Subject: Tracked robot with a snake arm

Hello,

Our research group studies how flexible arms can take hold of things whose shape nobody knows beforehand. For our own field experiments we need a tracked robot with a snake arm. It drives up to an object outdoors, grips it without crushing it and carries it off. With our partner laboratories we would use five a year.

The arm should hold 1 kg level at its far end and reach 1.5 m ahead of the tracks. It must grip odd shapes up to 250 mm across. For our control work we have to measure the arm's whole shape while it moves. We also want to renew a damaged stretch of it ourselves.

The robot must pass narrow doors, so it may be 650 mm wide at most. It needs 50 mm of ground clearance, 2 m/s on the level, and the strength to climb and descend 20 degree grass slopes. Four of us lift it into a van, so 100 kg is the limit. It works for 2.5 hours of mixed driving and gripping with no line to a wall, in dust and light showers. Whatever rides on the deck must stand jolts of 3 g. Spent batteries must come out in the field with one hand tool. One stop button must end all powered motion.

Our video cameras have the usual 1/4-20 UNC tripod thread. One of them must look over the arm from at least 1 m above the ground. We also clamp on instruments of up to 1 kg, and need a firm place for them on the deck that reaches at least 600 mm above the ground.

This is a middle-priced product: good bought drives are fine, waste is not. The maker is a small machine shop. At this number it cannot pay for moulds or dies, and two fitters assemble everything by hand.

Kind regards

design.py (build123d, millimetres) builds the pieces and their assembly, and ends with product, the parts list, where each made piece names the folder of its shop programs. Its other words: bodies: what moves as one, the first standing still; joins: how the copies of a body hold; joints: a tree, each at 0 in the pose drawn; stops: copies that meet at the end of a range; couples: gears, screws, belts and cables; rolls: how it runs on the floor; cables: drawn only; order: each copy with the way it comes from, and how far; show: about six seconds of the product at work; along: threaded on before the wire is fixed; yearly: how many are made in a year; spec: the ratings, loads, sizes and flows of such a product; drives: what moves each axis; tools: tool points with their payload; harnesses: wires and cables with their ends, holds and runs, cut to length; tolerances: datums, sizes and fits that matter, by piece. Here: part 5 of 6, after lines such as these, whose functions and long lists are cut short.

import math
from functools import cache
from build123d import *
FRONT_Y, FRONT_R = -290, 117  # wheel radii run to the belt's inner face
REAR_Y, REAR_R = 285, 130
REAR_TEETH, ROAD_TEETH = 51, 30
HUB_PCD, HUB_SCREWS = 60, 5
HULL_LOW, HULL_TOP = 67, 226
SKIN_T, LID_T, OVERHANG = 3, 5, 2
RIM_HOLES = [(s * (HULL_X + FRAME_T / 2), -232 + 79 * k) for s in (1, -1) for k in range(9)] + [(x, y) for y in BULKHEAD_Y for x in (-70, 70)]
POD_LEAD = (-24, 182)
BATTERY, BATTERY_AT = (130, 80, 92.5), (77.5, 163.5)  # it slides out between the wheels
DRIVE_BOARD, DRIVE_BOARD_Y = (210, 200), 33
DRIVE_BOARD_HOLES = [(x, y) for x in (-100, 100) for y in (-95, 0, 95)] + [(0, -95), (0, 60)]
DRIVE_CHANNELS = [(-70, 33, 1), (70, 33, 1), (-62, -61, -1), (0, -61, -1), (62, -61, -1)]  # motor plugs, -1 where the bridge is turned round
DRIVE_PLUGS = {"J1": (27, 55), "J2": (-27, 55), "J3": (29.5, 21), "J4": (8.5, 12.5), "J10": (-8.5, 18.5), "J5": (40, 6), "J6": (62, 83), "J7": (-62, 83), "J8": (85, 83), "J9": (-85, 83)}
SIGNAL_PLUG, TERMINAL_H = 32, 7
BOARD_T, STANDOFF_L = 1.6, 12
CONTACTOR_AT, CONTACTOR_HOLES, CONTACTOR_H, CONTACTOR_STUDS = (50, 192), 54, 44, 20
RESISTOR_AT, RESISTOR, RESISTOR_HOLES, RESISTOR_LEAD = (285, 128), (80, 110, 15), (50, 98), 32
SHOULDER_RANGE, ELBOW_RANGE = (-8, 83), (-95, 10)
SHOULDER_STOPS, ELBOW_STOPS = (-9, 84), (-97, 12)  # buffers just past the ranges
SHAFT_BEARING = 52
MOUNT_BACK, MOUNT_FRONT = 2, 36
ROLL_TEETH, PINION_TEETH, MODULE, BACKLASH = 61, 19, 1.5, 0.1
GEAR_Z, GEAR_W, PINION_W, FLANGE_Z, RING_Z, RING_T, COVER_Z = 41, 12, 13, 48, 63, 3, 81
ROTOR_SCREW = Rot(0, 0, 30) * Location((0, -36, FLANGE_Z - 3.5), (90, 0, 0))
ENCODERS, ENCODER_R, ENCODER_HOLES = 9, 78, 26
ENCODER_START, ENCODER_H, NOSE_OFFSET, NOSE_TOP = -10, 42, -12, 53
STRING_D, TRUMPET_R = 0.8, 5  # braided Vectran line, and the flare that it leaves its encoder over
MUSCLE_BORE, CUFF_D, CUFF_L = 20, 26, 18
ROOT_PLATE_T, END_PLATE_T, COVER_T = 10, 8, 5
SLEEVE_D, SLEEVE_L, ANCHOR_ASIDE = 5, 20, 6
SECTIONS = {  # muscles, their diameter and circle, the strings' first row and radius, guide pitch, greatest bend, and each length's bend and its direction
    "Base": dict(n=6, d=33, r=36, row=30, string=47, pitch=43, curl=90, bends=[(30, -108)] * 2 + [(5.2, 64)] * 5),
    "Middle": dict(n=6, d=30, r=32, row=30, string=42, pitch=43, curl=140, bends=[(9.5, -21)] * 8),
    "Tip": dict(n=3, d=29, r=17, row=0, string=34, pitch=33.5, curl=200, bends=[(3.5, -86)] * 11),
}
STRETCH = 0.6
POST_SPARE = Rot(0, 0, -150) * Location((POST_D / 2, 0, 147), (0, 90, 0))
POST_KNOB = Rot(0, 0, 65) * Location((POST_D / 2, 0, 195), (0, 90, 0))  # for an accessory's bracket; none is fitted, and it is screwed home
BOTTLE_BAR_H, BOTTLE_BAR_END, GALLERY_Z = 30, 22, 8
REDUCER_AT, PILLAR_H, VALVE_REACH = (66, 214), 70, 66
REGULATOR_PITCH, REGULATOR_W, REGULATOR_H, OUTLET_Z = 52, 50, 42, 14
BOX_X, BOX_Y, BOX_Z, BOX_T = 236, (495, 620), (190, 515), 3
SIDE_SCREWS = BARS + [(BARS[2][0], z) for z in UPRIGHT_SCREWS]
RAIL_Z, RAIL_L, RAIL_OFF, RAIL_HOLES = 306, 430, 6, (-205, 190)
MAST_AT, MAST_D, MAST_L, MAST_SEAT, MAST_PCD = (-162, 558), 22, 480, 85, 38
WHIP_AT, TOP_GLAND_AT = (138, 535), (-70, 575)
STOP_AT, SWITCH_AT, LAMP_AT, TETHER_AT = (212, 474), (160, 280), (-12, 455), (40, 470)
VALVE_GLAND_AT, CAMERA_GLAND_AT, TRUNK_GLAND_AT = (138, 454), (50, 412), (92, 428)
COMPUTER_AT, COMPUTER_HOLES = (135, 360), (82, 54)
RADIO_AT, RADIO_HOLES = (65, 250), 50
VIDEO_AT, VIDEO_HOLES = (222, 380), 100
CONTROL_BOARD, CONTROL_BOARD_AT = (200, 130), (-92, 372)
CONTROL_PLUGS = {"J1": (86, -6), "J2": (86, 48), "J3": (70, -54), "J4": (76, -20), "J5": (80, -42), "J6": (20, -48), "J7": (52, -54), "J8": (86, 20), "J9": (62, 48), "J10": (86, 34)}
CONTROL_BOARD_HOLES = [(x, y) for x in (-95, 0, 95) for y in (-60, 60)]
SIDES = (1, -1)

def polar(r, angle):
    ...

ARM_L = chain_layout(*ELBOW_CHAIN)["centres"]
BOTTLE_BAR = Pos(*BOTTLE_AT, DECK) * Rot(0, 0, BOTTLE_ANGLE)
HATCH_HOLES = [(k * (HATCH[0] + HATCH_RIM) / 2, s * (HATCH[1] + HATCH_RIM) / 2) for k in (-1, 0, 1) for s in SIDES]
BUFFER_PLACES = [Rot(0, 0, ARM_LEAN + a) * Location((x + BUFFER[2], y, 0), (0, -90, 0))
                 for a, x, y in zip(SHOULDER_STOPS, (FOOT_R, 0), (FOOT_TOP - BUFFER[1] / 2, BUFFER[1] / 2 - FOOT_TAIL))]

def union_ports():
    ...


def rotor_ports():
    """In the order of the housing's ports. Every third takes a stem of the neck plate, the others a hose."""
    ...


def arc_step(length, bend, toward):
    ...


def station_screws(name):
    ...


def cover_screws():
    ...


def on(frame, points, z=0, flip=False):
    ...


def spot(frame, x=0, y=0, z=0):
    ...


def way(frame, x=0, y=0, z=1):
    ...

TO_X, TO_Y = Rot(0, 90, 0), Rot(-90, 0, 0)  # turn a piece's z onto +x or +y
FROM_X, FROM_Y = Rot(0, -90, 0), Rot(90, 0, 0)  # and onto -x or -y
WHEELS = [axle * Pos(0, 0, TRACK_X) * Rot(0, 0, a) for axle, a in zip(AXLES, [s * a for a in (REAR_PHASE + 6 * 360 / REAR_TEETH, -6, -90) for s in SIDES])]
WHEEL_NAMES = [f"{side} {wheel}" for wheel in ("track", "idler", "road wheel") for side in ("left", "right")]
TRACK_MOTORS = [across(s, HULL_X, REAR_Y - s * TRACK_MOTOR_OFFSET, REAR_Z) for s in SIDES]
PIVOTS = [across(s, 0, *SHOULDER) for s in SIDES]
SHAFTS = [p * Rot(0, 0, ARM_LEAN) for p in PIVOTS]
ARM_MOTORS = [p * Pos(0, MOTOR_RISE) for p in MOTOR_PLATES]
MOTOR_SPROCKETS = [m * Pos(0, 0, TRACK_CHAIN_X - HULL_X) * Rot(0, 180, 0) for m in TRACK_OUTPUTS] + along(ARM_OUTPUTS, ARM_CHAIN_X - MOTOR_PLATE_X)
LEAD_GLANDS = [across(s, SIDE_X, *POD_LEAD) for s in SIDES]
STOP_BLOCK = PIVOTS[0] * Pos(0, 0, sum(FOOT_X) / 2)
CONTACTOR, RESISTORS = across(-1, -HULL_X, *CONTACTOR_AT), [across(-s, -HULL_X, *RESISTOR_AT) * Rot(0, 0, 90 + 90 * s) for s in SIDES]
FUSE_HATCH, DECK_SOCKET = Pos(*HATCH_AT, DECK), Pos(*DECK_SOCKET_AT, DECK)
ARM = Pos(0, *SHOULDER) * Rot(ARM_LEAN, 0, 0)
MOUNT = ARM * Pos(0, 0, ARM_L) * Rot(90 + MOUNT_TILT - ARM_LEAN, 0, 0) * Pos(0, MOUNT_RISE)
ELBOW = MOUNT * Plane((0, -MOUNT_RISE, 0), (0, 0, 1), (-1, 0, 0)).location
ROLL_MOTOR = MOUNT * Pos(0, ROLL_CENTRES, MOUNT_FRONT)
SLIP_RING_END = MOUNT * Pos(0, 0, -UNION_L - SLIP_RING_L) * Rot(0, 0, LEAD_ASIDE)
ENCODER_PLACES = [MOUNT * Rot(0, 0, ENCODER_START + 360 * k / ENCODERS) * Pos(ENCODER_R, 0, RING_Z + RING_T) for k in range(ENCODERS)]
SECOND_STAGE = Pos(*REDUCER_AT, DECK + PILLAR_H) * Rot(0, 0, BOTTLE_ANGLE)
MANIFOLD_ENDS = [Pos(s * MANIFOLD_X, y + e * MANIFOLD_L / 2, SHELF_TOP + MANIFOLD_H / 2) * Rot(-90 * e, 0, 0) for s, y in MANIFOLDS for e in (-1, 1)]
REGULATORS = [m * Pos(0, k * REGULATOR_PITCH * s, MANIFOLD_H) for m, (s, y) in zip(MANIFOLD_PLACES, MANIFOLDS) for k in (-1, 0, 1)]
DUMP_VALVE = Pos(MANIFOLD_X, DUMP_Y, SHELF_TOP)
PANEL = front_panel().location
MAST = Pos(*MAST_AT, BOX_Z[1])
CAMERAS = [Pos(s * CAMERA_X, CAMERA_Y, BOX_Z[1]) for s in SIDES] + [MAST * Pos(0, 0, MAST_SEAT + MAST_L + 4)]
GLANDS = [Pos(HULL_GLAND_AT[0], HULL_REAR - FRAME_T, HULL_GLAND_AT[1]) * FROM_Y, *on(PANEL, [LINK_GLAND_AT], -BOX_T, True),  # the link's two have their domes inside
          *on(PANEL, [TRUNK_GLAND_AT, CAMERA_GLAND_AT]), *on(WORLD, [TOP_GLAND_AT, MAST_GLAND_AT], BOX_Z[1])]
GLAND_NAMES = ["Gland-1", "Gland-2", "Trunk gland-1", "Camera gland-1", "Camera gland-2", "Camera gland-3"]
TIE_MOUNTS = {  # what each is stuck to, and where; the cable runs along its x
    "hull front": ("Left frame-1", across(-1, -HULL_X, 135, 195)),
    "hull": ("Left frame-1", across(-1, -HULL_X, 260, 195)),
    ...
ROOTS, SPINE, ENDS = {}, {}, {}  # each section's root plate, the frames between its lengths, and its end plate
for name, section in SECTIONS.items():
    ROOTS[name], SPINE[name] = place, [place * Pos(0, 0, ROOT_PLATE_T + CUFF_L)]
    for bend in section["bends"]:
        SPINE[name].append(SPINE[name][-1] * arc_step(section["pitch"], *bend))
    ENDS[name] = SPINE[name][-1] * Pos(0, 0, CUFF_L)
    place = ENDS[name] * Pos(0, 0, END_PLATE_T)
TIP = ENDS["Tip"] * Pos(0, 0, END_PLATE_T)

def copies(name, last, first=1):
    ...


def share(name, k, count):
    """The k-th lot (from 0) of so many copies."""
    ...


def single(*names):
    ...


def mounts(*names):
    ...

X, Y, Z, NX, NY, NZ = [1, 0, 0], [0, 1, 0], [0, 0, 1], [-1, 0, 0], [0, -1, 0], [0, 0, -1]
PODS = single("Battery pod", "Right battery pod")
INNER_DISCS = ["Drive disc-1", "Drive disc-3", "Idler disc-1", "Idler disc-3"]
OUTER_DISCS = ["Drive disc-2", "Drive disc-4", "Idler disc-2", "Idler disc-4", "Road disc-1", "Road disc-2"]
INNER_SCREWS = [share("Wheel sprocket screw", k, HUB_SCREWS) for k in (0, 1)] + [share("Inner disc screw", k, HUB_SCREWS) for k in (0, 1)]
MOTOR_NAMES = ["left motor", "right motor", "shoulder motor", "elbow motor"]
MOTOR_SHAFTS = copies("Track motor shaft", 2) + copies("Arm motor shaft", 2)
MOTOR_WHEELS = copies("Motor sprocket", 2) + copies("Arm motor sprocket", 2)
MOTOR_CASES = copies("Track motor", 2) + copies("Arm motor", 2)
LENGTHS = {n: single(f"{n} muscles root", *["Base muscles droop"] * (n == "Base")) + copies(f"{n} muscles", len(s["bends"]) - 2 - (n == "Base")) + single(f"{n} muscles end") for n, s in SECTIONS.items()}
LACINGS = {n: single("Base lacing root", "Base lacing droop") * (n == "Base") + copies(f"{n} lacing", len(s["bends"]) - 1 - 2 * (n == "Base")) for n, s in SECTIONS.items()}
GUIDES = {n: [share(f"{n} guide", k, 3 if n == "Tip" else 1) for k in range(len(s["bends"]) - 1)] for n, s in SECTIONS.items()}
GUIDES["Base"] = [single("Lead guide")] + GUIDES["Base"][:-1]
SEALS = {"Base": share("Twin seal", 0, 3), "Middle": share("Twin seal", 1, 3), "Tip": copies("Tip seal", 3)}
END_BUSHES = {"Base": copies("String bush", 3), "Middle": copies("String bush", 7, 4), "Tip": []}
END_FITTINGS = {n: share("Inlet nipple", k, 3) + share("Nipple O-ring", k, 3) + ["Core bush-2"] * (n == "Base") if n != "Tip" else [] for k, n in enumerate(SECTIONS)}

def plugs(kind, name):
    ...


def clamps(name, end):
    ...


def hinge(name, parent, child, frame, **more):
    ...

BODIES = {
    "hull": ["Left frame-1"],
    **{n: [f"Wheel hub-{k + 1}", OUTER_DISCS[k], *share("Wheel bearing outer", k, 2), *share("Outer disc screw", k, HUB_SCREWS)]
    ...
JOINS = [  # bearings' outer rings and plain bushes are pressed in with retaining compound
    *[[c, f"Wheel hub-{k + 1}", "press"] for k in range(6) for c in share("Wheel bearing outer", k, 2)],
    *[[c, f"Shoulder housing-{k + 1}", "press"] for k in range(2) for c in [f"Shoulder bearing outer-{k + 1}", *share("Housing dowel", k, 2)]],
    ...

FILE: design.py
JOINTS = [
    *[hinge(n, "hull", n, w) for n, w in zip(WHEEL_NAMES, WHEELS)],
    *[hinge(n, "hull", n, m) for n, m in zip(MOTOR_NAMES, TRACK_MOTORS + ARM_MOTORS)],
    hinge("shoulder", "hull", "upper arm", ARM, range=list(SHOULDER_RANGE)),
    hinge("elbow drive", "hull", "elbow drive", PIVOTS[1] * Pos(0, 0, SHAFT_BEARING)),
    hinge("elbow", "upper arm", "trunk mount", ELBOW, range=list(ELBOW_RANGE)),
    hinge("roll motor", "trunk mount", "roll motor", ROLL_MOTOR, axis=way(MOUNT)),
    hinge("trunk roll", "trunk mount", "trunk root", MOUNT * Pos(0, 0, MOUNT_FRONT / 2), axis=way(MOUNT), range=[-180, 180]),
]

DRIVES = [
    *[{"joint": WHEEL_NAMES[k], "by": [MOTOR_CASES[k], MOTOR_SHAFTS[k]], "rated": 30, "peak": 60, "speed": 1000, "brake": True} for k in (0, 1)],
    {"joint": "shoulder", "by": [MOTOR_CASES[2], MOTOR_SHAFTS[2]], "rated": 150, "peak": 200, "speed": 25, "brake": True},
    {"joint": "elbow", "by": [MOTOR_CASES[3], MOTOR_SHAFTS[3]], "rated": 70, "peak": 100, "speed": 25, "brake": True, "with": "shoulder"},
    {"joint": "trunk roll", "by": single("Roll motor", "Roll motor shaft"), "rated": 35, "peak": 45, "speed": 50, "brake": True},
]

# The channel that bends a section also stretches it, against all its tubes (shear modulus 1.45 MPa), and its braid loses thrust as it grows.
# At 8.3 bar one channel comes to rest at 26, 21 and 20 % of stretch, where it gives 36.8, 27.5 and 7.9 N m; all three stretch a section by 60 % or more.
MUSCLE_RATINGS = {"Base": (35, 890), "Middle": (25, 700), "Tip": (7, 330)}  # N m of bending and N of load along it, at 8.3 bar
SECTION_SCREWS = {"Base": copies("Section screw", 6), "Middle": copies("Section screw", 9, 7), "Tip": copies("Section screw", 12, 10)}
TRUNK_BODIES, DRAWN_BEND = {}, {}
body = "trunk root"
for i, (name, section) in enumerate(SECTIONS.items()):
    count, lengths = len(section["bends"]), LENGTHS[name]
    kinds = [("pitch", "yaw")[k % 2] for k in range(count - 1)]
    kinds.insert(count // 2, "stretch")
    BODIES[body] += SEALS[name] + single(f"{name} root plate") + copies("Inlet stem", 3) * (i == 0) + SECTION_SCREWS[name] + plugs("Ported", name) + clamps(name, 0)
    JOINS += [[c, lengths[-end], "crimp"] for end, kind in enumerate(("Ported", "Blind")) for c in plugs(kind, name) + clamps(name, end)]
    TRUNK_BODIES[name] = [body]
    for k, (kind, (bend, toward)) in enumerate(zip(kinds, section["bends"])):
        child, middle = f"{name.lower()} {k + 1}", SPINE[name][k] * arc_step(section["pitch"] / 2, bend / 2, toward)
        BODIES[body].append(lengths[k])
        if k < count - 1:
            BODIES[child] = GUIDES[name][k] + [LACINGS[name][k]]
            JOINS += [[g, LACINGS[name][k], "sew"] for g in GUIDES[name][k]]  # through the braid, at one station
        else:
            BODIES[child] = plugs("Blind", name) + clamps(name, 1) + single(f"{name} end plate") + END_BUSHES[name] + END_FITTINGS[name] + share("String stop", i, 3)
        if kind == "stretch":
            travel = round(STRETCH * (count * section["pitch"] + 2 * CUFF_L))
            joint = hinge(f"{name.lower()} stretch", body, child, middle, type="slide", axis=way(middle), range=[0, travel], holds_by="load")  # the air moves it and ends its travel
        else:
            drawn, most = polar(bend, toward + 90)[kind == "yaw"], section["curl"] / kinds.count(kind)
            joint = hinge(f"{name.lower()} {kind} {kinds[:k + 1].count(kind)}", body, child, middle, axis=way(middle, kind == "pitch", kind == "yaw", 0), range=[round(-most - drawn), round(most - drawn)])
            DRAWN_BEND.setdefault((name, kind), {})[joint["name"]] = drawn
        JOINTS.append({**joint, "flexes": lengths[k]})
        rating = MUSCLE_RATINGS[name][kind == "stretch"]
        DRIVES.append({"joint": joint["name"], "by": [lengths[k], BODIES[child][0]], "rated": rating, "peak": rating, "speed": joint["range"][1] - joint["range"][0]})
        TRUNK_BODIES[name].append(child)
        body = child
BODIES["base 1"] += copies("String eyelet", 3)
BODIES[body] += single("Tip camera", "Tip cap") + copies("Tip cap screw", 3)

COUPLES = [
    *[{"follows": MOTOR_NAMES[k], "drive": WHEEL_NAMES[k], "between": [f"Motor sprocket-{k + 1}", f"Wheel sprocket-{k + 1}"], "belt": f"Track chain-{k + 1}"} for k in (0, 1)],
    *[{"follows": WHEEL_NAMES[k], "drive": WHEEL_NAMES[k % 2], "between": [OUTER_DISCS[k], OUTER_DISCS[k % 2]], "belt": f"Track-{k % 2 + 1}", "ratio": REAR_R / FRONT_R} for k in (2, 3)],
    *[{"follows": WHEEL_NAMES[k], "drive": WHEEL_NAMES[k % 2], "between": [OUTER_DISCS[k], INNER_DISCS[k % 2]], "belt": f"Track-{k % 2 + 1}", "ratio": REAR_TEETH / ROAD_TEETH} for k in (4, 5)],
    {"follows": "shoulder motor", "drive": "shoulder", "between": [MOTOR_WHEELS[2], "Arm sprocket-1"], "belt": "Arm chain-1"},
    {"follows": "elbow drive", "drive": "elbow", "between": single("Lower elbow sprocket", "Upper elbow sprocket"), "belt": "Elbow chain-1"},  # it turns by the elbow's and the shoulder's angle together
    {"follows": "elbow motor", "drive": "elbow drive", "between": [MOTOR_WHEELS[3], "Arm sprocket-2"], "belt": "Arm chain-2"},
    {"follows": "roll motor", "drive": "trunk roll", "ratio": -ROLL_TEETH / PINION_TEETH, "between": single("Roll pinion", "Roll gear")},
]

STOPS = [{"joint": "shoulder", "at": at, "between": ["Arm foot-1", buffer]} for at, buffer in zip(SHOULDER_STOPS, copies("Shoulder buffer", 2))]
STOPS += [{"joint": "elbow", "at": at, "between": ["Cheek-2", buffer]} for at, buffer in zip(ELBOW_STOPS[::-1], copies("Elbow buffer", 2))]


def measuring_string(row, sections):
    """From its encoder through the guides to its crimped stop behind the last of so many sections. It pulls nothing."""
    encoder = ENCODER_PLACES[3 * row + (2, 1, 0)[sections - 1]]
    points = [["trunk root", spot(encoder, NOSE_OFFSET, 0, NOSE_TOP - 4), way(encoder)]]
    for name in list(SECTIONS)[:sections]:
        s = SECTIONS[name]
        aside = 0 if name == "Tip" else (2.4, 0.6, -0.6)[sections - 1]
        at_plate = ANCHOR_ASIDE if name == list(SECTIONS)[sections - 1] != "Tip" else aside
        frames = [(b, f, aside) for b, f in zip(TRUNK_BODIES[name][1:], SPINE[name][1:-1])]
        frames += [(TRUNK_BODIES[name][-1], ENDS[name] * Pos(0, 0, z), at_plate) for z in (-1, END_PLATE_T + ROOT_PLATE_T * (name != "Tip") + 4)]
        points += [[b, spot(f * Rot(0, 0, s["row"] + 120 * row), s["string"], y), way(f)] for b, f, y in frames]
    return {"d": STRING_D, "finish": "#d8d8d8 plastic", "through": points}


def trunk_pose(**sections):
    pose = {}
    for name, (pitch, yaw, stretch) in sections.items():
        pose[f"{name.lower()} stretch"] = stretch
        for kind, whole in (("pitch", pitch), ("yaw", yaw)):
            joints = DRAWN_BEND[name, kind]
            between = sum(polar(bend, toward + 90)[kind == "yaw"] for bend, toward in SECTIONS[name]["bends"]) - sum(joints.values())
            pose.update({j: round((whole - between) / len(joints) - drawn, 1) for j, drawn in joints.items()})
    return pose


REACH = trunk_pose(Base=(15, 0, 70), Middle=(-22, -10, 70), Tip=(0, 10, 60))
SHOW = [
    {"move": {"roll": 250, **trunk_pose(Base=(0, -20, 0), Middle=(0, -10, 0), Tip=(0, 20, 0))}, "seconds": 1.2},
    {"move": {"shoulder": 70, "elbow": -68, **REACH}, "seconds": 1.8},
    {"move": trunk_pose(Base=(20, -10, 0), Middle=(-22, 80, 0), Tip=(0, 175, 0)), "seconds": 1.2},
    {"move": {"shoulder": 20, "elbow": -45, "trunk roll": -70}, "seconds": 1.5},
    {"move": {"roll": 0, "shoulder": 0, "elbow": 0, "trunk roll": 0, **dict.fromkeys(REACH, 0)}, "seconds": 1.6},
]


# Order of assembly

def put(what, direction=None, travel=40):
    step = {"put": [what] if isinstance(what, str) else what}
    return {**step, "from": direction, "travel": travel} if direction else step


def wrap(what, how="wound"):
    return {**put(what), "in_place": how}


def group(name, *steps):
    return {"group": name, "steps": list(steps)}


def back(direction):
    return [-v for v in direction]


def bearing(name, k):
    return [f"{name} bearing inner-{k}", f"{name} bearing outer-{k}"]


def both_sides(name, count, travel=40):
    return [put(share(name, k, count), out, travel) for k, out in enumerate((X, NX))]


def wheel_steps(k):
    out, n = (X, NX)[k % 2], k + 1
    inner = [put(INNER_DISCS[k], back(out)), *[put(f"Wheel sprocket-{n}", back(out))] * (k < 2), put(INNER_SCREWS[k], back(out))] if k < 4 else []
    return [group(f"axle {n}", put(f"Axle block-{n}"), put(f"Spindle-{n}", back(out), 160)), put(f"@axle {n}", out), put(share("Block screw", k, 4), out), put(f"Spindle foot-{n}", out, 150),
            group(WHEEL_NAMES[k], put(f"Wheel hub-{n}"), put(bearing("Wheel", 2 * n - 1), back(out)), put(f"Wheel spacer-{n}", out, 100), put(bearing("Wheel", 2 * n), out),
                  put(OUTER_DISCS[k], out), put(share("Outer disc screw", k, HUB_SCREWS), out), *inner),
            put(f"@{WHEEL_NAMES[k]}", out, 150), put(f"Axle washer-{n}", out), put(f"Axle nut-{n}", out)]


def section_group(name):
    root, end = way(ROOTS[name]), way(ENDS[name])
    bushes = [put(END_BUSHES[name], end)] * (name != "Tip")
    bundle = [put(what, way(frame), 25) for guides, length, frame in zip(GUIDES[name], LENGTHS[name][1:], SPINE[name][1:]) for what in (guides, length)]
    bundle[1:1] = [put(copies("String eyelet", 3), back(way(SPINE[name][1])), 10)] * (name == "Base")
    return group(name, put(LENGTHS[name][0]), *bundle, wrap(LACINGS[name], "threaded"), put(clamps(name, 0), back(root)), put(clamps(name, 1), end),
                 group(f"{name} root", put(f"{name} root plate-1"), put(plugs("Ported", name), root), put(SEALS[name], back(root))), put(f"@{name} root", back(root)),
                 group(f"{name} end", put(f"{name} end plate-1"), put(plugs("Blind", name), back(end)), *bushes), put(f"@{name} end", end))


def section_screw_steps(name):
    """Each screw comes in sideways between two muscles."""
    return [{"put": [screw], "path": [[round(17 * v, 2) for v in way(ROOTS[name])], [round(130 * v, 2) for v in way(ROOTS[name], *at, 0)]]} for screw, at in zip(SECTION_SCREWS[name], station_screws(name))]


def nipple_steps(i, name):
    """A section's core hoses are drawn in on cords, and get their nipples, before the next section goes on."""
    out, numbers = way(ENDS[name]), range(3 * i + 1, 3 * i + 4) if name != "Tip" else ()
    return [step for k in numbers for step in (group(f"nipple {k}", put(f"Inlet nipple-{k}"), put(f"Nipple O-ring-{k}", back(out))), put(f"@nipple {k}", out))] + [put("Core bush-2", out)] * (name == "Base")


AHEAD, ARM_UP, ARM_BACK = way(MOUNT), way(ARM), way(ARM, 0, 1, 0)
ENCODER_SCREWS = copies("Encoder screw", 2 * ENCODERS)
LAST_ENCODERS = (1, 4, 7)  # they stand in front of the base section's screws
FIRST_ENCODERS = [k for k in range(ENCODERS) if k not in LAST_ENCODERS]
ORDER = [
    put("Front bulkhead-1"),
    *[step for k, shaft in enumerate(single("Shoulder shaft", "Elbow drive shaft")) for out, n in [((X, NX)[k], k + 1)] for step in (
        group(f"shaft {n}", put(shaft), *[put("Shaft bush-5", NX)] * (k == 0), put(f"Sprocket key-{n}", way(SHAFTS[k], 0, 1, 0)), put(f"Arm sprocket-{n}", out, 70), put(f"Shaft circlip-{n}", out), put(f"Hub spacer-{2 * n}", back(out), 130)),
        group(f"housing {n}", put(f"Shoulder housing-{n}"), put(bearing("Shoulder", n), out, 80), put(f"@shaft {n}", out, 150), put(f"Hub spacer-{2 * n - 1}", back(out), 80),
              put(("Foot key-1", "Elbow key-1")[k], way(SHAFTS[k], 0, 1, 0), 60), put(("Arm foot-1", "Lower elbow sprocket-1")[k], back(out), 80), put(f"Shaft circlip-{n + 2}", back(out)),
              *[put("Arm stem-1", ARM_UP), put("Stem pin-1", back(ARM_BACK), 60), put("Foot guard-1", NX), put(copies("Foot guard screw", 2), NX)] * (k == 0)),
        put(f"@housing {n}", (NY, NX)[k], 130), put(share("Housing dowel", k, 2), Y), put(share("Housing screw", k, 2), Y),
        group(f"adjuster {n}", put(f"Adjuster block-{n}"), put(f"Adjuster screw-{n}", NZ), put(f"Chain shoe-{n}", Z)), put(f"@adjuster {n}", Y), put(share("Adjuster block screw", k, 2), Y))],
    group("stop", put("Stop block-1"), *[put(c, way(STOP_BLOCK * p)) for c, p in zip(copies("Shoulder buffer", 2), BUFFER_PLACES)]), put("@stop", Z, 80), put(copies("Stop block screw", 2), Y), put(copies("Housing top screw", 4), Z),
    *[group(f"arm motor {k + 1}", put(f"Motor plate-{k + 1}"), put([MOTOR_CASES[k + 2], MOTOR_SHAFTS[k + 2]], back(out), 70), put(share("Arm motor screw", k, 4), out),
            put(MOTOR_WHEELS[k + 2], out, 55), put(f"Sprocket set screw-{k + 3}", way(MOTOR_SPROCKETS[k + 2], 1, 0, 0), 12)) for k, out in enumerate((X, NX))],
    group("nose", put("Cross tube-1"), *both_sides("Cross tube plug", 1)),
    *[group(f"steady {k}", put(f"Shaft steady-{k}"), put(f"Shaft bush-{k}", inward)) for k, inward in enumerate((NX, X, NX, X), 1)],
    group("left side", put("Left frame-1"), put("@steady 1", NX), put("@steady 3", NX), put("Brake resistor-1", NX), put(share("Resistor screw", 0, 4), NX), put("Lead gland-1", X)),
    put("@left side", X), put("Rear bulkhead-1", NX), put("Gland-1", NY), put(share("Bulkhead screw", 0, 6), X), put("@nose", NY), put(share("Nose screw", 0, 3), X),
    put(share("Motor post", 0, 4), NX), put("@arm motor 1", NX, 260), put(share("Motor post screw", 0, 4), X, 60), wrap("Arm chain-1"),
    put("@arm motor 2", NX, 260), wrap("Arm chain-2"), put(share("Motor post", 1, 4), NX),
    put([MOTOR_CASES[0], MOTOR_SHAFTS[0]], NX, 300), put(share("Track motor screw", 0, 4), X),
    group("right side", put("Right frame-1"), put("@steady 2", X), put("@steady 4", X), put("Brake resistor-2", X), put(share("Resistor screw", 1, 4), X),
          put("Lead gland-2", NX), put([MOTOR_CASES[1], MOTOR_SHAFTS[1]], X, 60), put(share("Track motor screw", 1, 4), NX)),
    put("@right side", NX, 260), put(share("Bulkhead screw", 1, 6) + share("Nose screw", 1, 3) + share("Motor post screw", 1, 4), NX, 60),
    *both_sides("Motor sprocket", 1), *[put(f"Sprocket set screw-{k + 1}", way(MOTOR_SPROCKETS[k], 1, 0, 0), 12) for k in (0, 1)],
    group("floor", put("Floor-1"), put(copies("Floor standoff", len(DRIVE_BOARD_HOLES)), NZ)), put("@floor", NZ), put(copies("Floor screw", len(RIM_HOLES)) + copies("Floor plug", 2), NZ),
    put(copies("Gap pad", 2), Z, 170), put("Drive board-1", Z, 170), put(copies("Drive board screw", len(DRIVE_BOARD_HOLES)) + mounts("floor"), Z, 170),
    put(mounts("hull front", "hull", "service loop", "resistor 1"), NX, 15), put(mounts("resistor 2"), X, 15),
    put("Contactor-1", NX), put(copies("Contactor screw", 2) + copies("Terminal nut", 2), NX),
    *[step for k, out in enumerate((X, NX)) for step in (group(f"pod {k + 1}", put(PODS[k]), put(share("Pod insert", k, 4), out)), put(f"@pod {k + 1}", out))], *both_sides("Pod foot screw", 3, 100),
    *[step for k in range(6) for step in wheel_steps(k)],
    wrap(copies("Track chain", 2)), wrap(copies("Track", 2)),  # laid on open, and closed by a connecting link or a hinge rod

    group("deck", put("Lid-1"), put("Post base-1", Z), put(single("Post socket", "Bottle block", "Regulator pillar", "Hose block", "Deck socket") + mounts("rear deck", "front deck", "motor loop", "trunk loop"), Z), put(copies("Deck screw", 5) + single("Post bolt", "Deck socket nut"), NZ),
          put(copies("Hose block screw", 2), Z), put("High pressure fitting-1", way(BOTTLE_BAR, -1, 0, 0), 15), put("Port plug-1", way(BOTTLE_BAR, 1, 0, 0), 15),
          put(single("Second stage regulator", "Shut-off handwheel"), Z)),
    put("Lid gasket-1", Z, 90), put(copies("Lid spacer", len(RIM_HOLES)), Z, 90), put("@deck", Z, 90), put(copies("Lid screw", len(RIM_HOLES)), Z, 100),
    put("Hatch gasket-1", Z), put(copies("Hatch spacer", len(HATCH_HOLES)), Z), put("Fuse hatch-1", Z), put(copies("Hatch screw", len(HATCH_HOLES)), Z),
    *[group(f"manifold {k + 1}", put(f"Manifold-{k + 1}"), put(front, NY), put(rear, Y), put(share("Check valve", k, 3), Z)) for k, (front, rear) in enumerate((
        ("Port plug-2", "Manifold stem-1"), ("Port plug-3", "Manifold fitting-1"), ("Manifold fitting-2", "Manifold fitting-3")))],
    group("near shelf", put("Near shelf-1"), put("@manifold 1", Z), put(share("Manifold screw", 0, 4), Z), put("Dump valve-1", Y, 70), put(copies("Dump valve screw", 2), NZ)),
    {"put": ["@near shelf"], "path": [[0, 0, 60], [250, 0, 0]]}, put("Far shelf-1", Z, 150), put(copies("Shelf screw", 6), Z), put("@manifold 2", Z), put("@manifold 3", Z), put(copies("Manifold screw", 12, 5), Z),
    put(copies("Regulator O-ring", 18), Z), put(copies("Channel regulator", 9), Z, 80), put(copies("Regulator screw", 18), Z, 80),
    put(copies("Regulator fitting", 3), NX, 8), put(copies("Regulator fitting", 9, 4), X, 8), put(mounts(*TIE_MOUNTS)[-9:-6], X), put(mounts(*TIE_MOUNTS)[-6:], NX),
    put("Post-1", Z, 50), put("Post screw-1", X), put("Post cap-1", Z), put("Accessory screw-2", way(POST_SPARE)), put("Post knob-1", way(POST_KNOB)), wrap(copies("Post tie", 2)),

    put("Lower guard bracket-1", ARM_UP, 120), put("Arm tube-1", ARM_UP, 120), put("Tension shim-1", X), put(copies("Collar screw", 2), ARM_UP, 16),
    put(copies("Tube washer", 2), NX), put(copies("Tube screw", 2), NX), put("Accessory screw-1", ARM_BACK),
    group("head", put("Arm head-1"), put(bearing("Elbow", 1), X, 50), put(single("Elbow inner spacer", "Elbow outer spacer"), X), put(bearing("Elbow", 2), X), *both_sides("Buffer pin", 2), *both_sides("Elbow buffer", 2),
          put("Upper guard bracket-1", back(ARM_UP)), put(copies("Bracket screw", 2), back(ARM_UP)), put(copies("Chain guard", 2), back(ARM_UP))),
    put("@head", ARM_UP, 50), put("Head bolt-1", back(ARM_BACK), 80), put("Head nut-1", ARM_BACK), put("Elbow shim-1", X), put("Elbow support ring-1", NX),
    group("mount", put("Mount block-1"), put(bearing("Roll", 1), AHEAD), put(single("Roll inner spacer", "Roll outer spacer"), AHEAD), put(bearing("Roll", 2), AHEAD),
          put("Roll plate-1", AHEAD), put(copies("Roll dowel", 4), AHEAD), put(copies("Roll plate screw", 4), AHEAD), put(single("Roll motor", "Roll motor shaft"), back(AHEAD)), put(copies("Roll motor screw", 4), AHEAD),
          put("Roll pinion-1", AHEAD), put("Roll shaft-1", AHEAD, 60), put("Roll support ring-1", back(AHEAD)), put("Roll circlip-1", back(AHEAD)),
          group("union", put(single("Union housing", "Union rotor", "Slip ring")), put(copies("Union grommet", 4), AHEAD)),
          put("@union", back(AHEAD), 60), put(copies("Union screw", 4) + mounts("slip ring"), back(AHEAD)), put("Rotor set screw-1", way(MOUNT * ROTOR_SCREW)),
          put("Roll gear-1", AHEAD), put("Gear collar-1", AHEAD), group("case", put("Gear case-1"), put("Pinion bush-1", AHEAD)), put("@case", AHEAD), put(copies("Gear case screw", 4), back(AHEAD)),
          *[put(names, way(MOUNT * union_ports()[k]), 15) for names, k in ((copies("Union fitting", 5), 0), (copies("Union fitting", 9, 6), 5))],
          put("Cheek-1", NX), put("Cheek-2", X), *both_sides("Cheek screw", 2), *both_sides("Cheek pin", 2), put("Upper elbow sprocket-1", NX), put(copies("Elbow sprocket screw", 6), NX)),
    put("@mount", ARM_UP, 80), put("Elbow pin-1", X, 110), put("Axle washer-7", NX), put("Axle nut-7", NX), wrap("Elbow chain-1", "threaded"), wrap("Motor tie-1"),
    group("encoders", put("Encoder ring-1"), put([f"String encoder-{k + 1}" for k in FIRST_ENCODERS], AHEAD), put([c for k in FIRST_ENCODERS for c in ENCODER_SCREWS[k::ENCODERS]], back(AHEAD))),
    group("neck", put("Neck plate-1"), put(copies("Inlet stem", 3), back(AHEAD)), put("Core bush-1", AHEAD)),
    put("@encoders", AHEAD), put(copies("Neck spacer", 6), AHEAD, 70), put("@neck", AHEAD, 70), put(copies("Neck screw", 6), AHEAD, 90),
    *[step for i, n in enumerate(SECTIONS) for step in (section_group(n), put(f"@{n}", way(ROOTS[n]), 50), *section_screw_steps(n), *nipple_steps(i, n))],
    *[step for k in LAST_ENCODERS for step in (put(f"String encoder-{k + 1}", way(ENCODER_PLACES[k], 1, 0, 0), 60), put(ENCODER_SCREWS[k::ENCODERS], back(AHEAD), 12))],
    wrap(copies("String stop", ENCODERS), "threaded"), put("Tip camera-1", way(TIP)), put("Tip cap-1", way(TIP)), put(copies("Tip cap screw", 3), way(TIP)),

    group("rear box", put("Box wrapper-1"), put(copies("Box standoff", len(CONTROL_BOARD_HOLES)), NY), put(copies("Box bar", 2), Y, 140),
          put("Mast plate-1", NZ), put(copies("Mast plate screw", 4) + single("Mast socket", "Whip aerial") + copies("Camera", 2) + copies("Camera gland", 3, 2) + ["Roof plate-1"] + mounts("box"), Z),
          put(copies("Plate screw", 7, 5), Z), put("Gland plate-1", NY), put(copies("Plate screw", 4), NY),
          put(copies("Mast socket screw", 4) + copies("Camera screw", 2) + copies("Gland nut", 5, 4) + single("Whip nut", "Drain plug"), NZ, 20), put("Gland nut-6", Z, 20), put("Gland-2", Y), put("Gland nut-1", NY),
          put(single("Computer", "Radio modem", "Control board", "Main switch"), Y, 140), put(copies("Panel screw", 12) + copies("Rail spacer", 2) + single("Switch nut"), NY),
          put(single("Cable rail", "Video transmitter", "Stop button", "Lamp", "Tether socket", "Valve gland", "Camera gland", "Trunk gland"), NY),
          put(copies("Inside screw", 2) + copies("Rail screw", 2) + copies("Control board screw", len(CONTROL_BOARD_HOLES)) + copies("Bush nut", 3) + copies("Gland nut", 3, 2) + single("Valve gland nut"), Y, 140),
          put(copies("Box bar", 4, 3), Y), put(share("Wrapper screw", 0, 3), Z), put(share("Wrapper screw", 1, 3), NZ), put(copies("Box upright", 2), Y),
          *both_sides("Box side", 1), *both_sides("Box side screw", len(SIDE_SCREWS))),
    put("@rear box", Y, 80), put(copies("Box backing", 2), Y, 140), put(copies("Box bolt", 4), Y, 140),
    put("Mast-1", Z, 80), put("Mast bolt-1", X, 70), put("Mast nut-1", NX), put("Mast set screw-1", Y), put("Mast plug-1", Z), put("Camera-3", Z),
    put("Box gasket-1", Y), put(copies("Box spacer", len(cover_screws())), Y), put("Box cover-1", Y), put(copies("Box cover screw", len(cover_screws())), Y),
    *[put([f"Bottle regulator-{k}", f"Air bottle-{k}"], Z, 60) for k in (1, 2)],
    *both_sides("Battery", 1, 170),
    *[step for k, (cover, out) in enumerate(zip(single("Left pod cover", "Right pod cover"), (X, NX)), 1) for step in (
        group(f"pod cover {k}", put(cover), put(f"Battery pad-{k}", back(out))), put(f"@pod cover {k}", out, 80))], *both_sides("Pod screw", 4, 80),
]


# Wiring and hoses
# Rails: BAT1, BAT2  36 V, 24 A each, fused 30 A, from the two packs by the battery leads; joined through ideal diodes as VBAT.
#        VM          36 V, 50 A, from VBAT through the contactor (leads of 68 A on terminals of 85 A, behind the packs' 60 A of fuses), to the five motor bridges,
#                    fused 25, 25, 7.5, 7.5 and 3 A, and to the choppers of the two brake resistors, fused 15 A each: together these take 1500 W at 45 V, and 500 W without end.
#        VAUX        36 V, 3 A, fused 5 A, from VBAT by the link to the main switch; behind it, as VSW, both boards' 12 V converters and the stop button.
#        RUN         36 V, 1.9 A, from the stop button's first contact to the 24 V converter and to GO. Without it the dump valve vents the near manifold and the base section; the other regulators hold.
#        GO          36 V, 0.9 A, from RUN while the loop through both resistors' thermal switches and the stop button's second contact is closed, to the contactor's coil,
#                    the five brakes (VBRAKE, 2 A) and the gate drivers' enable. Without it the motors are cut off and the brakes close.
#        VALVES_24V  2 A, UNITS_12V 2 A and SENSORS_12V 1 A, from the control board's two step-down converters.
# The packs are charged off the robot. The drive board holds each motor to its joint's peak torque.
# Left and right track motor (20 A, 40 A peak), shoulder and elbow motor (4 A), roll motor (1.7 A): bridges at J11 to J15 of the drive board, by their motor leads.
# Their encoders (the tracks' incremental, the others absolute on RS-485) and spring brakes: at J21 to J25, by their signal cables.
# Nine regulators and the dump valve: set-points and a low-side switch at J4 of the control board, by the valve loom.
# Nine string encoders and the tip camera: RS-485 and video at J5, by the trunk cable, the slip ring and the encoder chain.
# Main switch J2, stop button J3, cameras J6, lamp J7, computer J8, radio J9, video transmitter J10: each by its own lead.

IN_HULL, IN_BOX, BOX_ON = "Pod foot screw-6", "Valve gland nut-1", "Box bolt-1"


def end(on, by, frame, **more):
    return {"on": on, "by": by, "at": spot(frame), "out": way(frame), "row": way(frame, 0, 1, 0), **more}


def socket(board, ref, frame):
    """frame: where the wires leave the plug."""
    return {"board": board, "ref": ref, "at": spot(frame), "out": way(frame), "keyed": "by label and by the reach of its lead", "fitted_in_place": True}


def over_drive_board(x, y, high):
    return Pos(x, y + DRIVE_BOARD_Y, HULL_LOW - SKIN_T + STANDOFF_L + BOARD_T + high)


def drive_socket(ref, x, y, high):
    return socket("Drive board-1", ref, over_drive_board(x, y, high))


def control_socket(ref, high=10):
    return socket("Control board-1", ref, on(PANEL, [CONTROL_BOARD_AT], -STANDOFF_L, True)[0] * Pos(*CONTROL_PLUGS[ref], BOARD_T + high))


def hold(frame, **how):
    return {**how, "at": spot(frame), "along": way(frame)}

def gland_hold(n, **more):
    return hold(GLANDS[n - 1] * Pos(0, 0, 7), by=GLAND_NAMES[n - 1], **more)


def tie_hold(name, bundle, aside=0, **more):
    return hold(TIE_MOUNTS[name][1] * Pos(0, aside, 4.7 + bundle / 2) * TO_X, tie=mounts(name)[0], **more)


def free_length(a, points, b):
    """That of a smooth curve from one end or hold to the next."""
    line = [Vector(p) for p in (a["at"], *points, b["at"])]
    ways = [Vector(n["out"]) if "out" in n else Vector(n["along"]) * math.copysign(1, (p - Vector(n["at"])).dot(Vector(n["along"]))) for n, p in ((a, line[1]), (b, line[-2]))]
    return math.ceil(Edge.make_spline(line, [ways[0], -ways[1]], scale=False).length - 0.1)


def run(*via, **more):
    return {"via": via, **more}


def harness(name, after, nodes, *runs, **content):
    """A run names its ends and holds with the points between them; a number adds slack for a joint's travel, or takes off what a close dressing saves."""
    for one in runs:
        via, points, slack = [one["via"][0]], [], 0
        for item in one["via"][1:]:
            if isinstance(item, str):
                via, points, slack = via + [free_length(nodes[via[-1]], points, nodes[item]) + slack, *points, item], [], 0
            elif isinstance(item, int):
                slack = item
            else:
                points.append(list(item))
        one["via"] = via
    ends = {k: {word: v for word, v in n.items() if word != "at" or "board" not in n} for k, n in nodes.items() if "out" in n}
    return {"name": name, "after": after, "ends": ends, "holds": {k: n for k, n in nodes.items() if k not in ends}, "runs": list(runs), **content}


def wires(a, b, size, amps, *rows):
    """rows: net, colour and, if they are not in order, its pin at a."""
    return [[net, f"{a}.{(*pin, k)[0]}", f"{b}.{k}", f"{size} {colour}", amps] for k, (net, colour, *pin) in enumerate(rows, 1)]


def cable(kind, d, a, b, nets, amps, first=1):
    colours = ("brown", "blue", "white", "green", "yellow", "grey", "pink", "black")
    return {"kind": kind, "d": d, "from": a, "to": b, "cores": [[net, str(first + k), str(k + 1), colours[k], load] for k, (net, load) in enumerate(zip(nets, amps))]}


def hose(a, b, kind="black PU hose 6x4", d=6):
    return {"kind": kind, "d": d, "from": a, "to": b}


def air_line(name, after, a, b, *points, **kind):
    return harness(name, after, {"a": end(a[0], "fitting", a[1]), "b": end(b[0], "fitting", b[1])}, run("a", *points, "b"), cables=[hose("a", "b", **kind)])


def motor_wires(name, size, amps, far, power="power", signal="signal"):
    """Cores 1 to 6 of encoder and brake, and the motor's leads 7 and 8."""
    net, first = name.upper(), 7 if power == signal else 1
    encoder = (f"{net}_ENC_A", f"{net}_ENC_B") if name in ("Left", "Right") else ("BUS_A", "BUS_B")
    return dict(wires=[[f"{net}_{leg}", f"{far}.{7 + k}", f"{power}.{first + k}", f"{size} {colour}", amps] for k, (leg, colour) in enumerate(zip("AB", ("red", "white")))],
                cables=[cable("grey 6x0.14 screened robot cable", 5, signal, far, ("+5V", "GND", *encoder, "VBRAKE", f"{net}_BRAKE"), (0.05, 0.05, 0.01, 0.01, 0.25, 0.25))])


def motor_harness(k, name, far_end, size, amps, holds, *points):
    """The twisted motor leads and the cable of encoder and brake run together as far as the fork."""
    x, y, turned = DRIVE_CHANNELS[k]
    nodes = {"power": drive_socket(f"J{11 + k}", x, y, 24 if k < 2 else 20), "signal": drive_socket(f"J{21 + k}", x, y - turned * SIGNAL_PLUG, 10), "motor": far_end, **holds}
    return harness(f"{name} motor", IN_HULL, nodes, run("power", "fork", cover="twisted"), run("signal", "fork"), run("fork", *points, "motor", cover="ties"), **motor_wires(name, size, amps, "motor"))


def contactor_lead(net, colour, ref, stud, *points):
    nodes = {"board": {"board": "Drive board-1", "ref": ref, "by": "ring M5", "at": spot(over_drive_board(*DRIVE_PLUGS[ref], TERMINAL_H)), "out": NY, "row": Z, "amps": 85},
             "stud": {**end("Contactor-1", "ring M5", CONTACTOR * Pos(stud * CONTACTOR_STUDS / 2, 0, CONTACTOR_H) * TO_Y), "row": way(CONTACTOR)}}
    return harness(f"Contactor lead {ref}", IN_HULL, nodes, run("board", *points, "stud"), wires=wires("board", "stud", "AWG8 silicone", 50, (net, colour)))


def resistor_harness(n, s):
    power, switch = f"J{5 + n}", f"J{7 + n}"
    nodes = {"power": drive_socket(power, *DRIVE_PLUGS[power], 20), "switch": drive_socket(switch, *DRIVE_PLUGS[switch], 10), "fork": hold(Pos(s * 98, 118, 150)), "tie": tie_hold(f"resistor {n}", 6),
             "resistor": end(f"Brake resistor-{n}", "lead", RESISTORS[n - 1] * Pos(0, RESISTOR_LEAD, RESISTOR[2] + 2), pitch=3.2)}
    return harness(f"Brake resistor {n} lead", IN_HULL, nodes, run("power", "fork", cover="twisted"), run("switch", "fork", cover="twisted"),
                   run("fork", (s * 99, 140, 203), "tie", (s * 96, 250, 208), (s * 80, 278, 180), "resistor", cover="ties"),
                   wires=wires("power", "resistor", "AWG16 silicone", 10, (f"CHOPPER{n}_VM", "red"), (f"CHOPPER{n}", "white"))
                   + [[f"LOOP{n + k}", f"switch.{k + 1}", f"resistor.{k + 3}", "AWG24 silicone grey", 0.01] for k in (0, 1)])


def behind_panel(at, deep, x=0, z=0):
    return Pos(at[0] + x, BOX_Y[0] + deep, at[1] + z) * TO_Y


def box_lead(name, ref, unit_end, points, size, amps, *rows, high=10):
    return harness(name, "Valve gland nut-1", {"board": control_socket(ref, high), "unit": unit_end}, run("board", *points, "unit", cover="twisted"), wires=wires("board", "unit", size, amps, *rows))


LINK_NETS = ("VAUX", "GND", "RUN", "VSW", "CANH", "CANL", "LOOP3", "GND")
TRUNK_NETS = ("SENSORS_12V", "GND", "RS485_A", "RS485_B", "VIDEO4", "GND")
ROTOR_PORTS = on(MOUNT, rotor_ports(), FLANGE_Z)
UNION_MOUTHS = [MOUNT * p * Pos(0, 0, 15) for p in union_ports()]
REGULATOR_AT = [r.position for r in REGULATORS]
HOSE_TIE = ARM * Pos(-43, 56, ARM_L - 205) * Rot(0, 45, 0)  # below the union's last port when the trunk is raised, which leaves the hoses a wide loop

HARNESSES = [
    *[harness(f"Battery {n} lead", IN_HULL, {"board": drive_socket(f"J{n}", *DRIVE_PLUGS[f"J{n}"], 24), "gland": hold(LEAD_GLANDS[n - 1] * Pos(0, 0, 7), by=f"Lead gland-{n}"),
                                             "pack": end(f"Battery-{n}", "XT60", Pos(s * 195, BATTERY_AT[0] - BATTERY[0] / 2, POD_LEAD[1]) * FROM_Y, after=f"Battery-{n}")},
              run("board", (s * 30, 72, 165), (s * 40, 20, 182), (s * 72, -20, 182), "gland", (s * 175, *POD_LEAD), "pack"), wires=wires("board", "pack", "AWG12 silicone", 24, ("GND", "black"), (f"BAT{n}", "red")))
      for n, s in ((1, 1), (2, -1))],
    contactor_lead("VM", "orange", "J4", -1, (12, 17, 102), (35, 26, 130), (62, 38, 146)),
    contactor_lead("VBAT", "red", "J10", 1, (-7, 22, 104), (18, 42, 138), (58, 57, 148)),
    harness("Coil lead", IN_HULL, {"board": drive_socket("J5", *DRIVE_PLUGS["J5"], 10), "coil": end("Contactor-1", "lead", CONTACTOR * Pos(-11, 17, 15) * TO_Y)},
            run("board", (72, 36, 128), "coil", cover="twisted"), wires=wires("board", "coil", "AWG22", 0.09, ("COIL", "black"), ("GO", "yellow"))),
    *[resistor_harness(n, s) for n, s in enumerate(SIDES, 1)],
    motor_harness(0, "Left", end(MOTOR_CASES[0], "lead", TRACK_MOTORS[0] * Rot(0, 0, -20) * Pos(-37, 0, -198) * FROM_X, pitch=2.2), "AWG14 silicone", 20, {"fork": hold(Pos(-73, 92, 152) * Rot(-70, 0, 0))}),
    motor_harness(1, "Right", end(MOTOR_CASES[1], "lead", TRACK_MOTORS[1] * Rot(0, 0, 45) * Pos(-37, 0, -198) * FROM_X, pitch=2.2), "AWG14 silicone", 20,
                  {"fork": tie_hold("hull front", 8.7), "tie": tie_hold("hull", 8.7)}, "tie"),
    motor_harness(2, "Shoulder", end(MOTOR_CASES[2], "lead", ARM_MOTORS[0] * Rot(0, 0, -25) * Pos(30, 0, -130) * TO_X, pitch=2.2), "AWG18 silicone", 4, {"fork": hold(Pos(-62, -50, 148) * Rot(65, 0, 0))}),
    motor_harness(3, "Elbow", end(MOTOR_CASES[3], "lead", ARM_MOTORS[1] * Rot(0, 0, -15) * Pos(30, 0, -105) * TO_X, pitch=2.2), "AWG18 silicone", 4, {"fork": hold(Pos(10, -55, 142) * Rot(90, 20, 0))}),
    motor_harness(4, "Roll", end("Deck socket-1", "push-pull 8", DECK_SOCKET * Pos(0, 0, -14) * Rot(180, 0, 0)), "AWG22 flex", 1.7, {"fork": tie_hold("service loop", 6.6)},
                  (80, -106, 145), (43, -77, 137), (54, -37, 131), (78, -10, 143)),  # this loop lets the lid rise 150 before it is unplugged
    harness("Roll motor lead", "Elbow chain-1", {"plug": end("Deck socket-1", "push-pull 8", DECK_SOCKET * Pos(0, 0, 4)), "deck": tie_hold("motor loop", 6.6), "ring": tie_hold("slip ring", 6.6),
                                                 "motor": end("Roll motor-1", "lead", ROLL_MOTOR * Pos(0, 0, -156) * Rot(180, 0, 90), pitch=2.2)},
            run("plug", -34, (85, -12, 300), (66, -58, 318), (48, -115, 272), "deck", 90, (48, -290, 270), (60, -280, 345), (66, -170, 410), (30, -140, 510), (5, -158, 610), (0, -160, 735),
                "ring", spot(SLIP_RING_END, 9, 44, 16), "motor", cover="ties"), **motor_wires("Roll", "AWG22 flex", 1.7, "motor", "plug", "plug")),
    harness("Link", IN_HULL, {"drive": drive_socket("J3", *DRIVE_PLUGS["J3"], 17), "floor": tie_hold("floor", 7.6), "hull": gland_hold(1), "box": gland_hold(2, after=BOX_ON), "control": {**control_socket("J1", 17), "after": BOX_ON}},
            run("drive", (16, 78, 130), (4, 120, 120), (0, 180, 84), "floor", (0, 300, 115), (0, 325, 185), "hull", "box", (0, 585, 300), "control"),
            cables=[cable("8x0.5 cable, twisted pairs", 7.6, "drive", "control", LINK_NETS, (3, 1, 0.9, 0.12, 0.05, 0.05, 0.01, 1))]),

    harness("Trunk cable", BOX_ON, {"board": control_socket("J5"), "gland": gland_hold(3), "rear": tie_hold("rear deck", 5), "front": tie_hold("front deck", 5), "loop": tie_hold("trunk loop", 5),
                                    "ring": end("Slip ring-1", "lead", SLIP_RING_END * Pos(0, -13, 8) * FROM_Y)},
            run("board", (40, 562, 424), "gland", (90, 425, 380), (80, 405, 280), "rear", (82, 214, 241), "front", (100, 12, 280), (92, -45, 365), (82, -85, 350), (72, -125, 265), "loop",
                80, (58, -295, 270), (62, -290, 345), (70, -180, 420), (30, -165, 510), (0, -228, 610), (0, -195, 735), "ring"),
            cables=[cable("white 6x0.14 screened robot cable", 5, "board", "ring", TRUNK_NETS, (0.3, 0.3, 0.02, 0.02, 0.01, 0.01))]),
    harness("Encoder chain", ENCODER_SCREWS[LAST_ENCODERS[-1]], {"rotor": end("Union rotor-1", "lead", MOUNT * Pos(0, 0, FLANGE_Z)),
                                                  **{f"e{k + 1}": end(f"String encoder-{k + 1}", "JST GH 4", p * Pos(22, 0, 6) * TO_X, keyed="all alike: any may take any plug") for k, p in enumerate(ENCODER_PLACES)}},
            run("rotor", spot(MOUNT, 3, 1, 68), spot(MOUNT, 30, 4, 69), spot(MOUNT, 70, 12, 68), spot(MOUNT, 100, 14, 69), spot(ENCODER_PLACES[0], 30, 5, 6), "e1",
                *[item for k, (p, q) in enumerate(zip(ENCODER_PLACES, ENCODER_PLACES[1:]), 2)
                  for item in (-14, spot(p, 29, 2, 1), spot(p, 20, 7, -6.5), spot(q, 20, -7, -6.5), spot(q, 29, -2, 1), f"e{k}")], cover="white sleeve", dressed=True),
            wires=[w for a, b in zip(["rotor"] + [f"e{k}" for k in range(1, ENCODERS)], [f"e{k + 1}" for k in range(ENCODERS)])
                   for w in wires(a, b, "AWG30", 0.25, *zip(TRUNK_NETS, ("red", "black", "white", "grey")))]),
    harness("Valve loom", BOX_ON, {"board": control_socket("J4"), "gland": hold(PANEL * Pos(*VALVE_GLAND_AT, BOX_T + 10), by="Valve gland-1"), "fork": hold(Pos(138, 415, 375)),
                                   **{f"rail {k}": hold(PANEL * Pos(x, RAIL_Z, RAIL_OFF + 15.2) * TO_X, tie="Cable rail-1") for k, x in ((1, 40), (2, -55), (3, -155))},
                                   "valve": end("Dump valve-1", "lead", DUMP_VALVE * Pos(0, 29, 50) * TO_Y),
                                   **{f"t{k + 1}": tie_hold(f"regulator {k + 1}", d) for k, d in enumerate((3.4, 6.8, 7.4, 3.4, 6.8, 7.4, 8.2, 9.2, 10))},
                                   **{f"r{k + 1}": end(f"Channel regulator-{k + 1}", "lead", Pos(0, -18, 0) * r * Pos(REGULATOR_W / 2, 0, REGULATOR_H - 5) * TO_X) for k, r in enumerate(REGULATORS)}},
            run("board", (0, 570, 402), (65, 595, 432), (128, 560, 452), "gland", (138, 428, 436), "fork", cover="sleeve"), run("fork", (160, 380, 350), "valve"),
            run("fork", -18, (175, 395, 336), (220, 330, 339), "t3", "t2", "t1"), run("fork", (110, 440, 322), "rail 1", "rail 2", "rail 3", (-204, 458, 328), *[f"t{k}" for k in range(9, 3, -1)]),
            *[run(f"t{k + 1}", (p.X * 1.24, p.Y - 31, p.Z + 17), (p.X * 1.29, p.Y - 28, p.Z + 33), f"r{k + 1}") for k, p in enumerate(REGULATOR_AT)],
            cables=[cable("white 3x0.14 cable", 3.4, "board", f"r{k + 1}", ("VALVES_24V", "GND", f"SET{k + 1}"), (0.13, 0.13, 0.01), 3 * k + 1) for k in range(9)]
            + [cable("white 2x0.14 cable", 3.2, "board", "valve", ("VALVES_24V", "DUMP"), (0.09, 0.09), 28)]),

    box_lead("Main switch lead", "J2", end("Main switch-1", "solder", behind_panel(SWITCH_AT, BOX_T + 18), pitch=12), [(20, 555, 312), (80, 560, 292), (140, 548, 282)], "AWG20", 3, ("VAUX", "red"), ("VSW", "orange"), high=15),
    box_lead("Stop lead", "J3", end("Stop button-1", "solder", behind_panel(STOP_AT, 14), pitch=3.5), [(-10, 570, 460), (100, 590, 490), (200, 555, 480)], "AWG22", 1.9,
             ("VSW", "orange"), ("RUN", "yellow"), ("LOOP3", "grey"), ("GND", "black")),
    box_lead("Lamp lead", "J7", end("Lamp-1", "lead", behind_panel(LAMP_AT, 14)), [(-34, 538, 448)], "AWG24", 0.25, ("SENSORS_12V", "red"), ("LAMP", "black")),
    box_lead("Computer lead", "J8", end("Computer-1", "JST XH 4", Pos(COMPUTER_AT[0] - 55, 545, 352) * FROM_X), [(14, 545, 352)], "AWG22", 0.9,
             ("UNITS_12V", "red"), ("GND", "black"), ("RS232_OUT", "white"), ("RS232_IN", "green")),
    box_lead("Radio lead", "J9", end("Radio modem-1", "JST XH 2", Pos(RADIO_AT[0] - 35, 512, RADIO_AT[1]) * FROM_X), [(-30, 538, 300), (-15, 522, 255)], "AWG22", 0.25, ("UNITS_12V", "red"), ("GND", "black")),
    harness("Video lead", IN_BOX, {"board": control_socket("J10"), "unit": end("Video transmitter-1", "lead", behind_panel(VIDEO_AT, 0))}, run("board", (25, 570, 340), (110, 585, 355), (210, 560, 376), "unit"),
            cables=[cable("6x0.14 screened cable", 5, "board", "unit", ("UNITS_12V", "GND", "VIDEO1", "VIDEO2", "VIDEO3", "VIDEO4"), (0.35, 0.35, 0.01, 0.01, 0.01, 0.01))]),
    harness("Aerial cable", IN_BOX, {"radio": end("Radio modem-1", "SMA", behind_panel(RADIO_AT, BOX_T + 25, 20), fitted_in_place=True), "whip": end("Whip aerial-1", "lead", Pos(*WHIP_AT, BOX_Z[1] - 11) * Rot(180, 0, 0))},
            run("radio", (105, 590, 290), (160, 600, 400), (160, 555, 465), "whip"), cables=[{"kind": "RG316 coax", "d": 2.5, "from": "radio", "to": "whip"}]),
    harness("Radio data lead", IN_BOX, {"a": end("Computer-1", "JST XH 3", Pos(120, 530, COMPUTER_AT[1] - 50) * Rot(180, 0, 0)), "b": end("Radio modem-1", "JST XH 3", Pos(RADIO_AT[0] + 35, 512, RADIO_AT[1]) * TO_X)},
            run("a", (122, 520, 265), "b", cover="twisted"), wires=wires("a", "b", "AWG26", 0.01, ("RADIO_OUT", "white"), ("RADIO_IN", "green"), ("GND", "black"))),
    harness("Tether lead", IN_BOX, {"a": end("Computer-1", "JST XH 4", Pos(112, 535, COMPUTER_AT[1] + 50)), "b": end("Tether socket-1", "solder", behind_panel(TETHER_AT, 14), pitch=3)},
            run("a", (95, 540, 458), (55, 535, 470), "b", cover="twisted"), wires=wires("a", "b", "AWG26", 0.01, ("TX_P", "orange"), ("TX_N", "white"), ("RX_P", "green"), ("RX_N", "grey"))),
    harness("Camera cables", "Camera-3", {"board": control_socket("J6", 10.6), "fork": hold(Pos(-72, 535, 420) * TO_Y), "panel": gland_hold(4), "top": gland_hold(5), "foot": gland_hold(6), "tie": tie_hold("box", 3.6),
                                          "split": hold(Pos(-118, 590, 425)), "mast": hold(MAST * Pos(MAST_D / 2 + 2, 0, MAST_SEAT + MAST_L - 70), tie="Mast-1"),
                                          "socket": hold(MAST * Pos(19, 0, 138), tie="Mast socket-1"),
                                          **{f"c{k + 1}": end(f"Camera-{k + 1}", "M5 3", c * Pos(0, 38, 28) * TO_Y, fitted_in_place=True) for k, c in enumerate(CAMERAS)}},
            run("board", "fork", (-40, 590, 425), (25, 580, 440), (48, 535, 412), "panel", (55, 430, 430), (90, 440, 495), "tie", (176, 555, 545), (178, 605, 565), (203, 622, 556), "c1"),
            run("fork", (-72, 562, 398), (-80, 570, 365), (-112, 586, 370), "split"),  # a drip loop, below the plug
            run("split", "top", (-72, 571, 558), (-85, 545, 578), (-130, 510, 535), (-185, 520, 524), (-196, 570, 524), (-172, 605, 535), (-195, 628, 543), "c2"),
            run("split", "foot", (-103, 580, 572), (-126, 564, 606), "socket", (-100, 560, 737), (-80, 560, 830), "mast", (-155, 610, 1055), (-160, 648, 1088), "c3"),
            cables=[cable("black 3x0.14 screened cable", 3.6, "board", f"c{k + 1}", ("SENSORS_12V", "GND", f"VIDEO{k + 1}"), (0.09, 0.09, 0.01), 3 * k + 1) for k in range(3)]),

    air_line("High pressure hose", "Post knob-1", ("High pressure fitting-1", BOTTLE_BAR * Pos(-BOTTLE_BAR_END - 18, 0, GALLERY_Z) * FROM_X), ("Second stage regulator-1", SECOND_STAGE * Pos(-VALVE_REACH - 18, 0, 16) * FROM_X),
             (-42, 85, 250), (-12, 68, 282), (24, 88, 314), kind="black braided PTFE hose 6x3, 100 bar"),
    air_line("Supply hose", "Post knob-1", ("Second stage regulator-1", SECOND_STAGE * Pos(26, 0, 16) * TO_X), ("Dump valve-1", DUMP_VALVE * Pos(-26, 0, 29) * FROM_X), (102, 285, 332), kind="red PU hose 6x4"),
    air_line("Cross hose", "Post knob-1", ("Dump valve-1", DUMP_VALVE * Pos(-10, 29, 16) * TO_Y), ("Manifold fitting-3", MANIFOLD_ENDS[5] * Pos(0, 0, 17)), (130, 390, 312), (0, 440, 285), (-110, 462, 318), (-165, 458, 322)),
    air_line("Manifold tube", "@manifold 3", ("Manifold fitting-1", MANIFOLD_ENDS[3] * Pos(0, 0, 17)), ("Manifold fitting-2", MANIFOLD_ENDS[4] * Pos(0, 0, 17))),
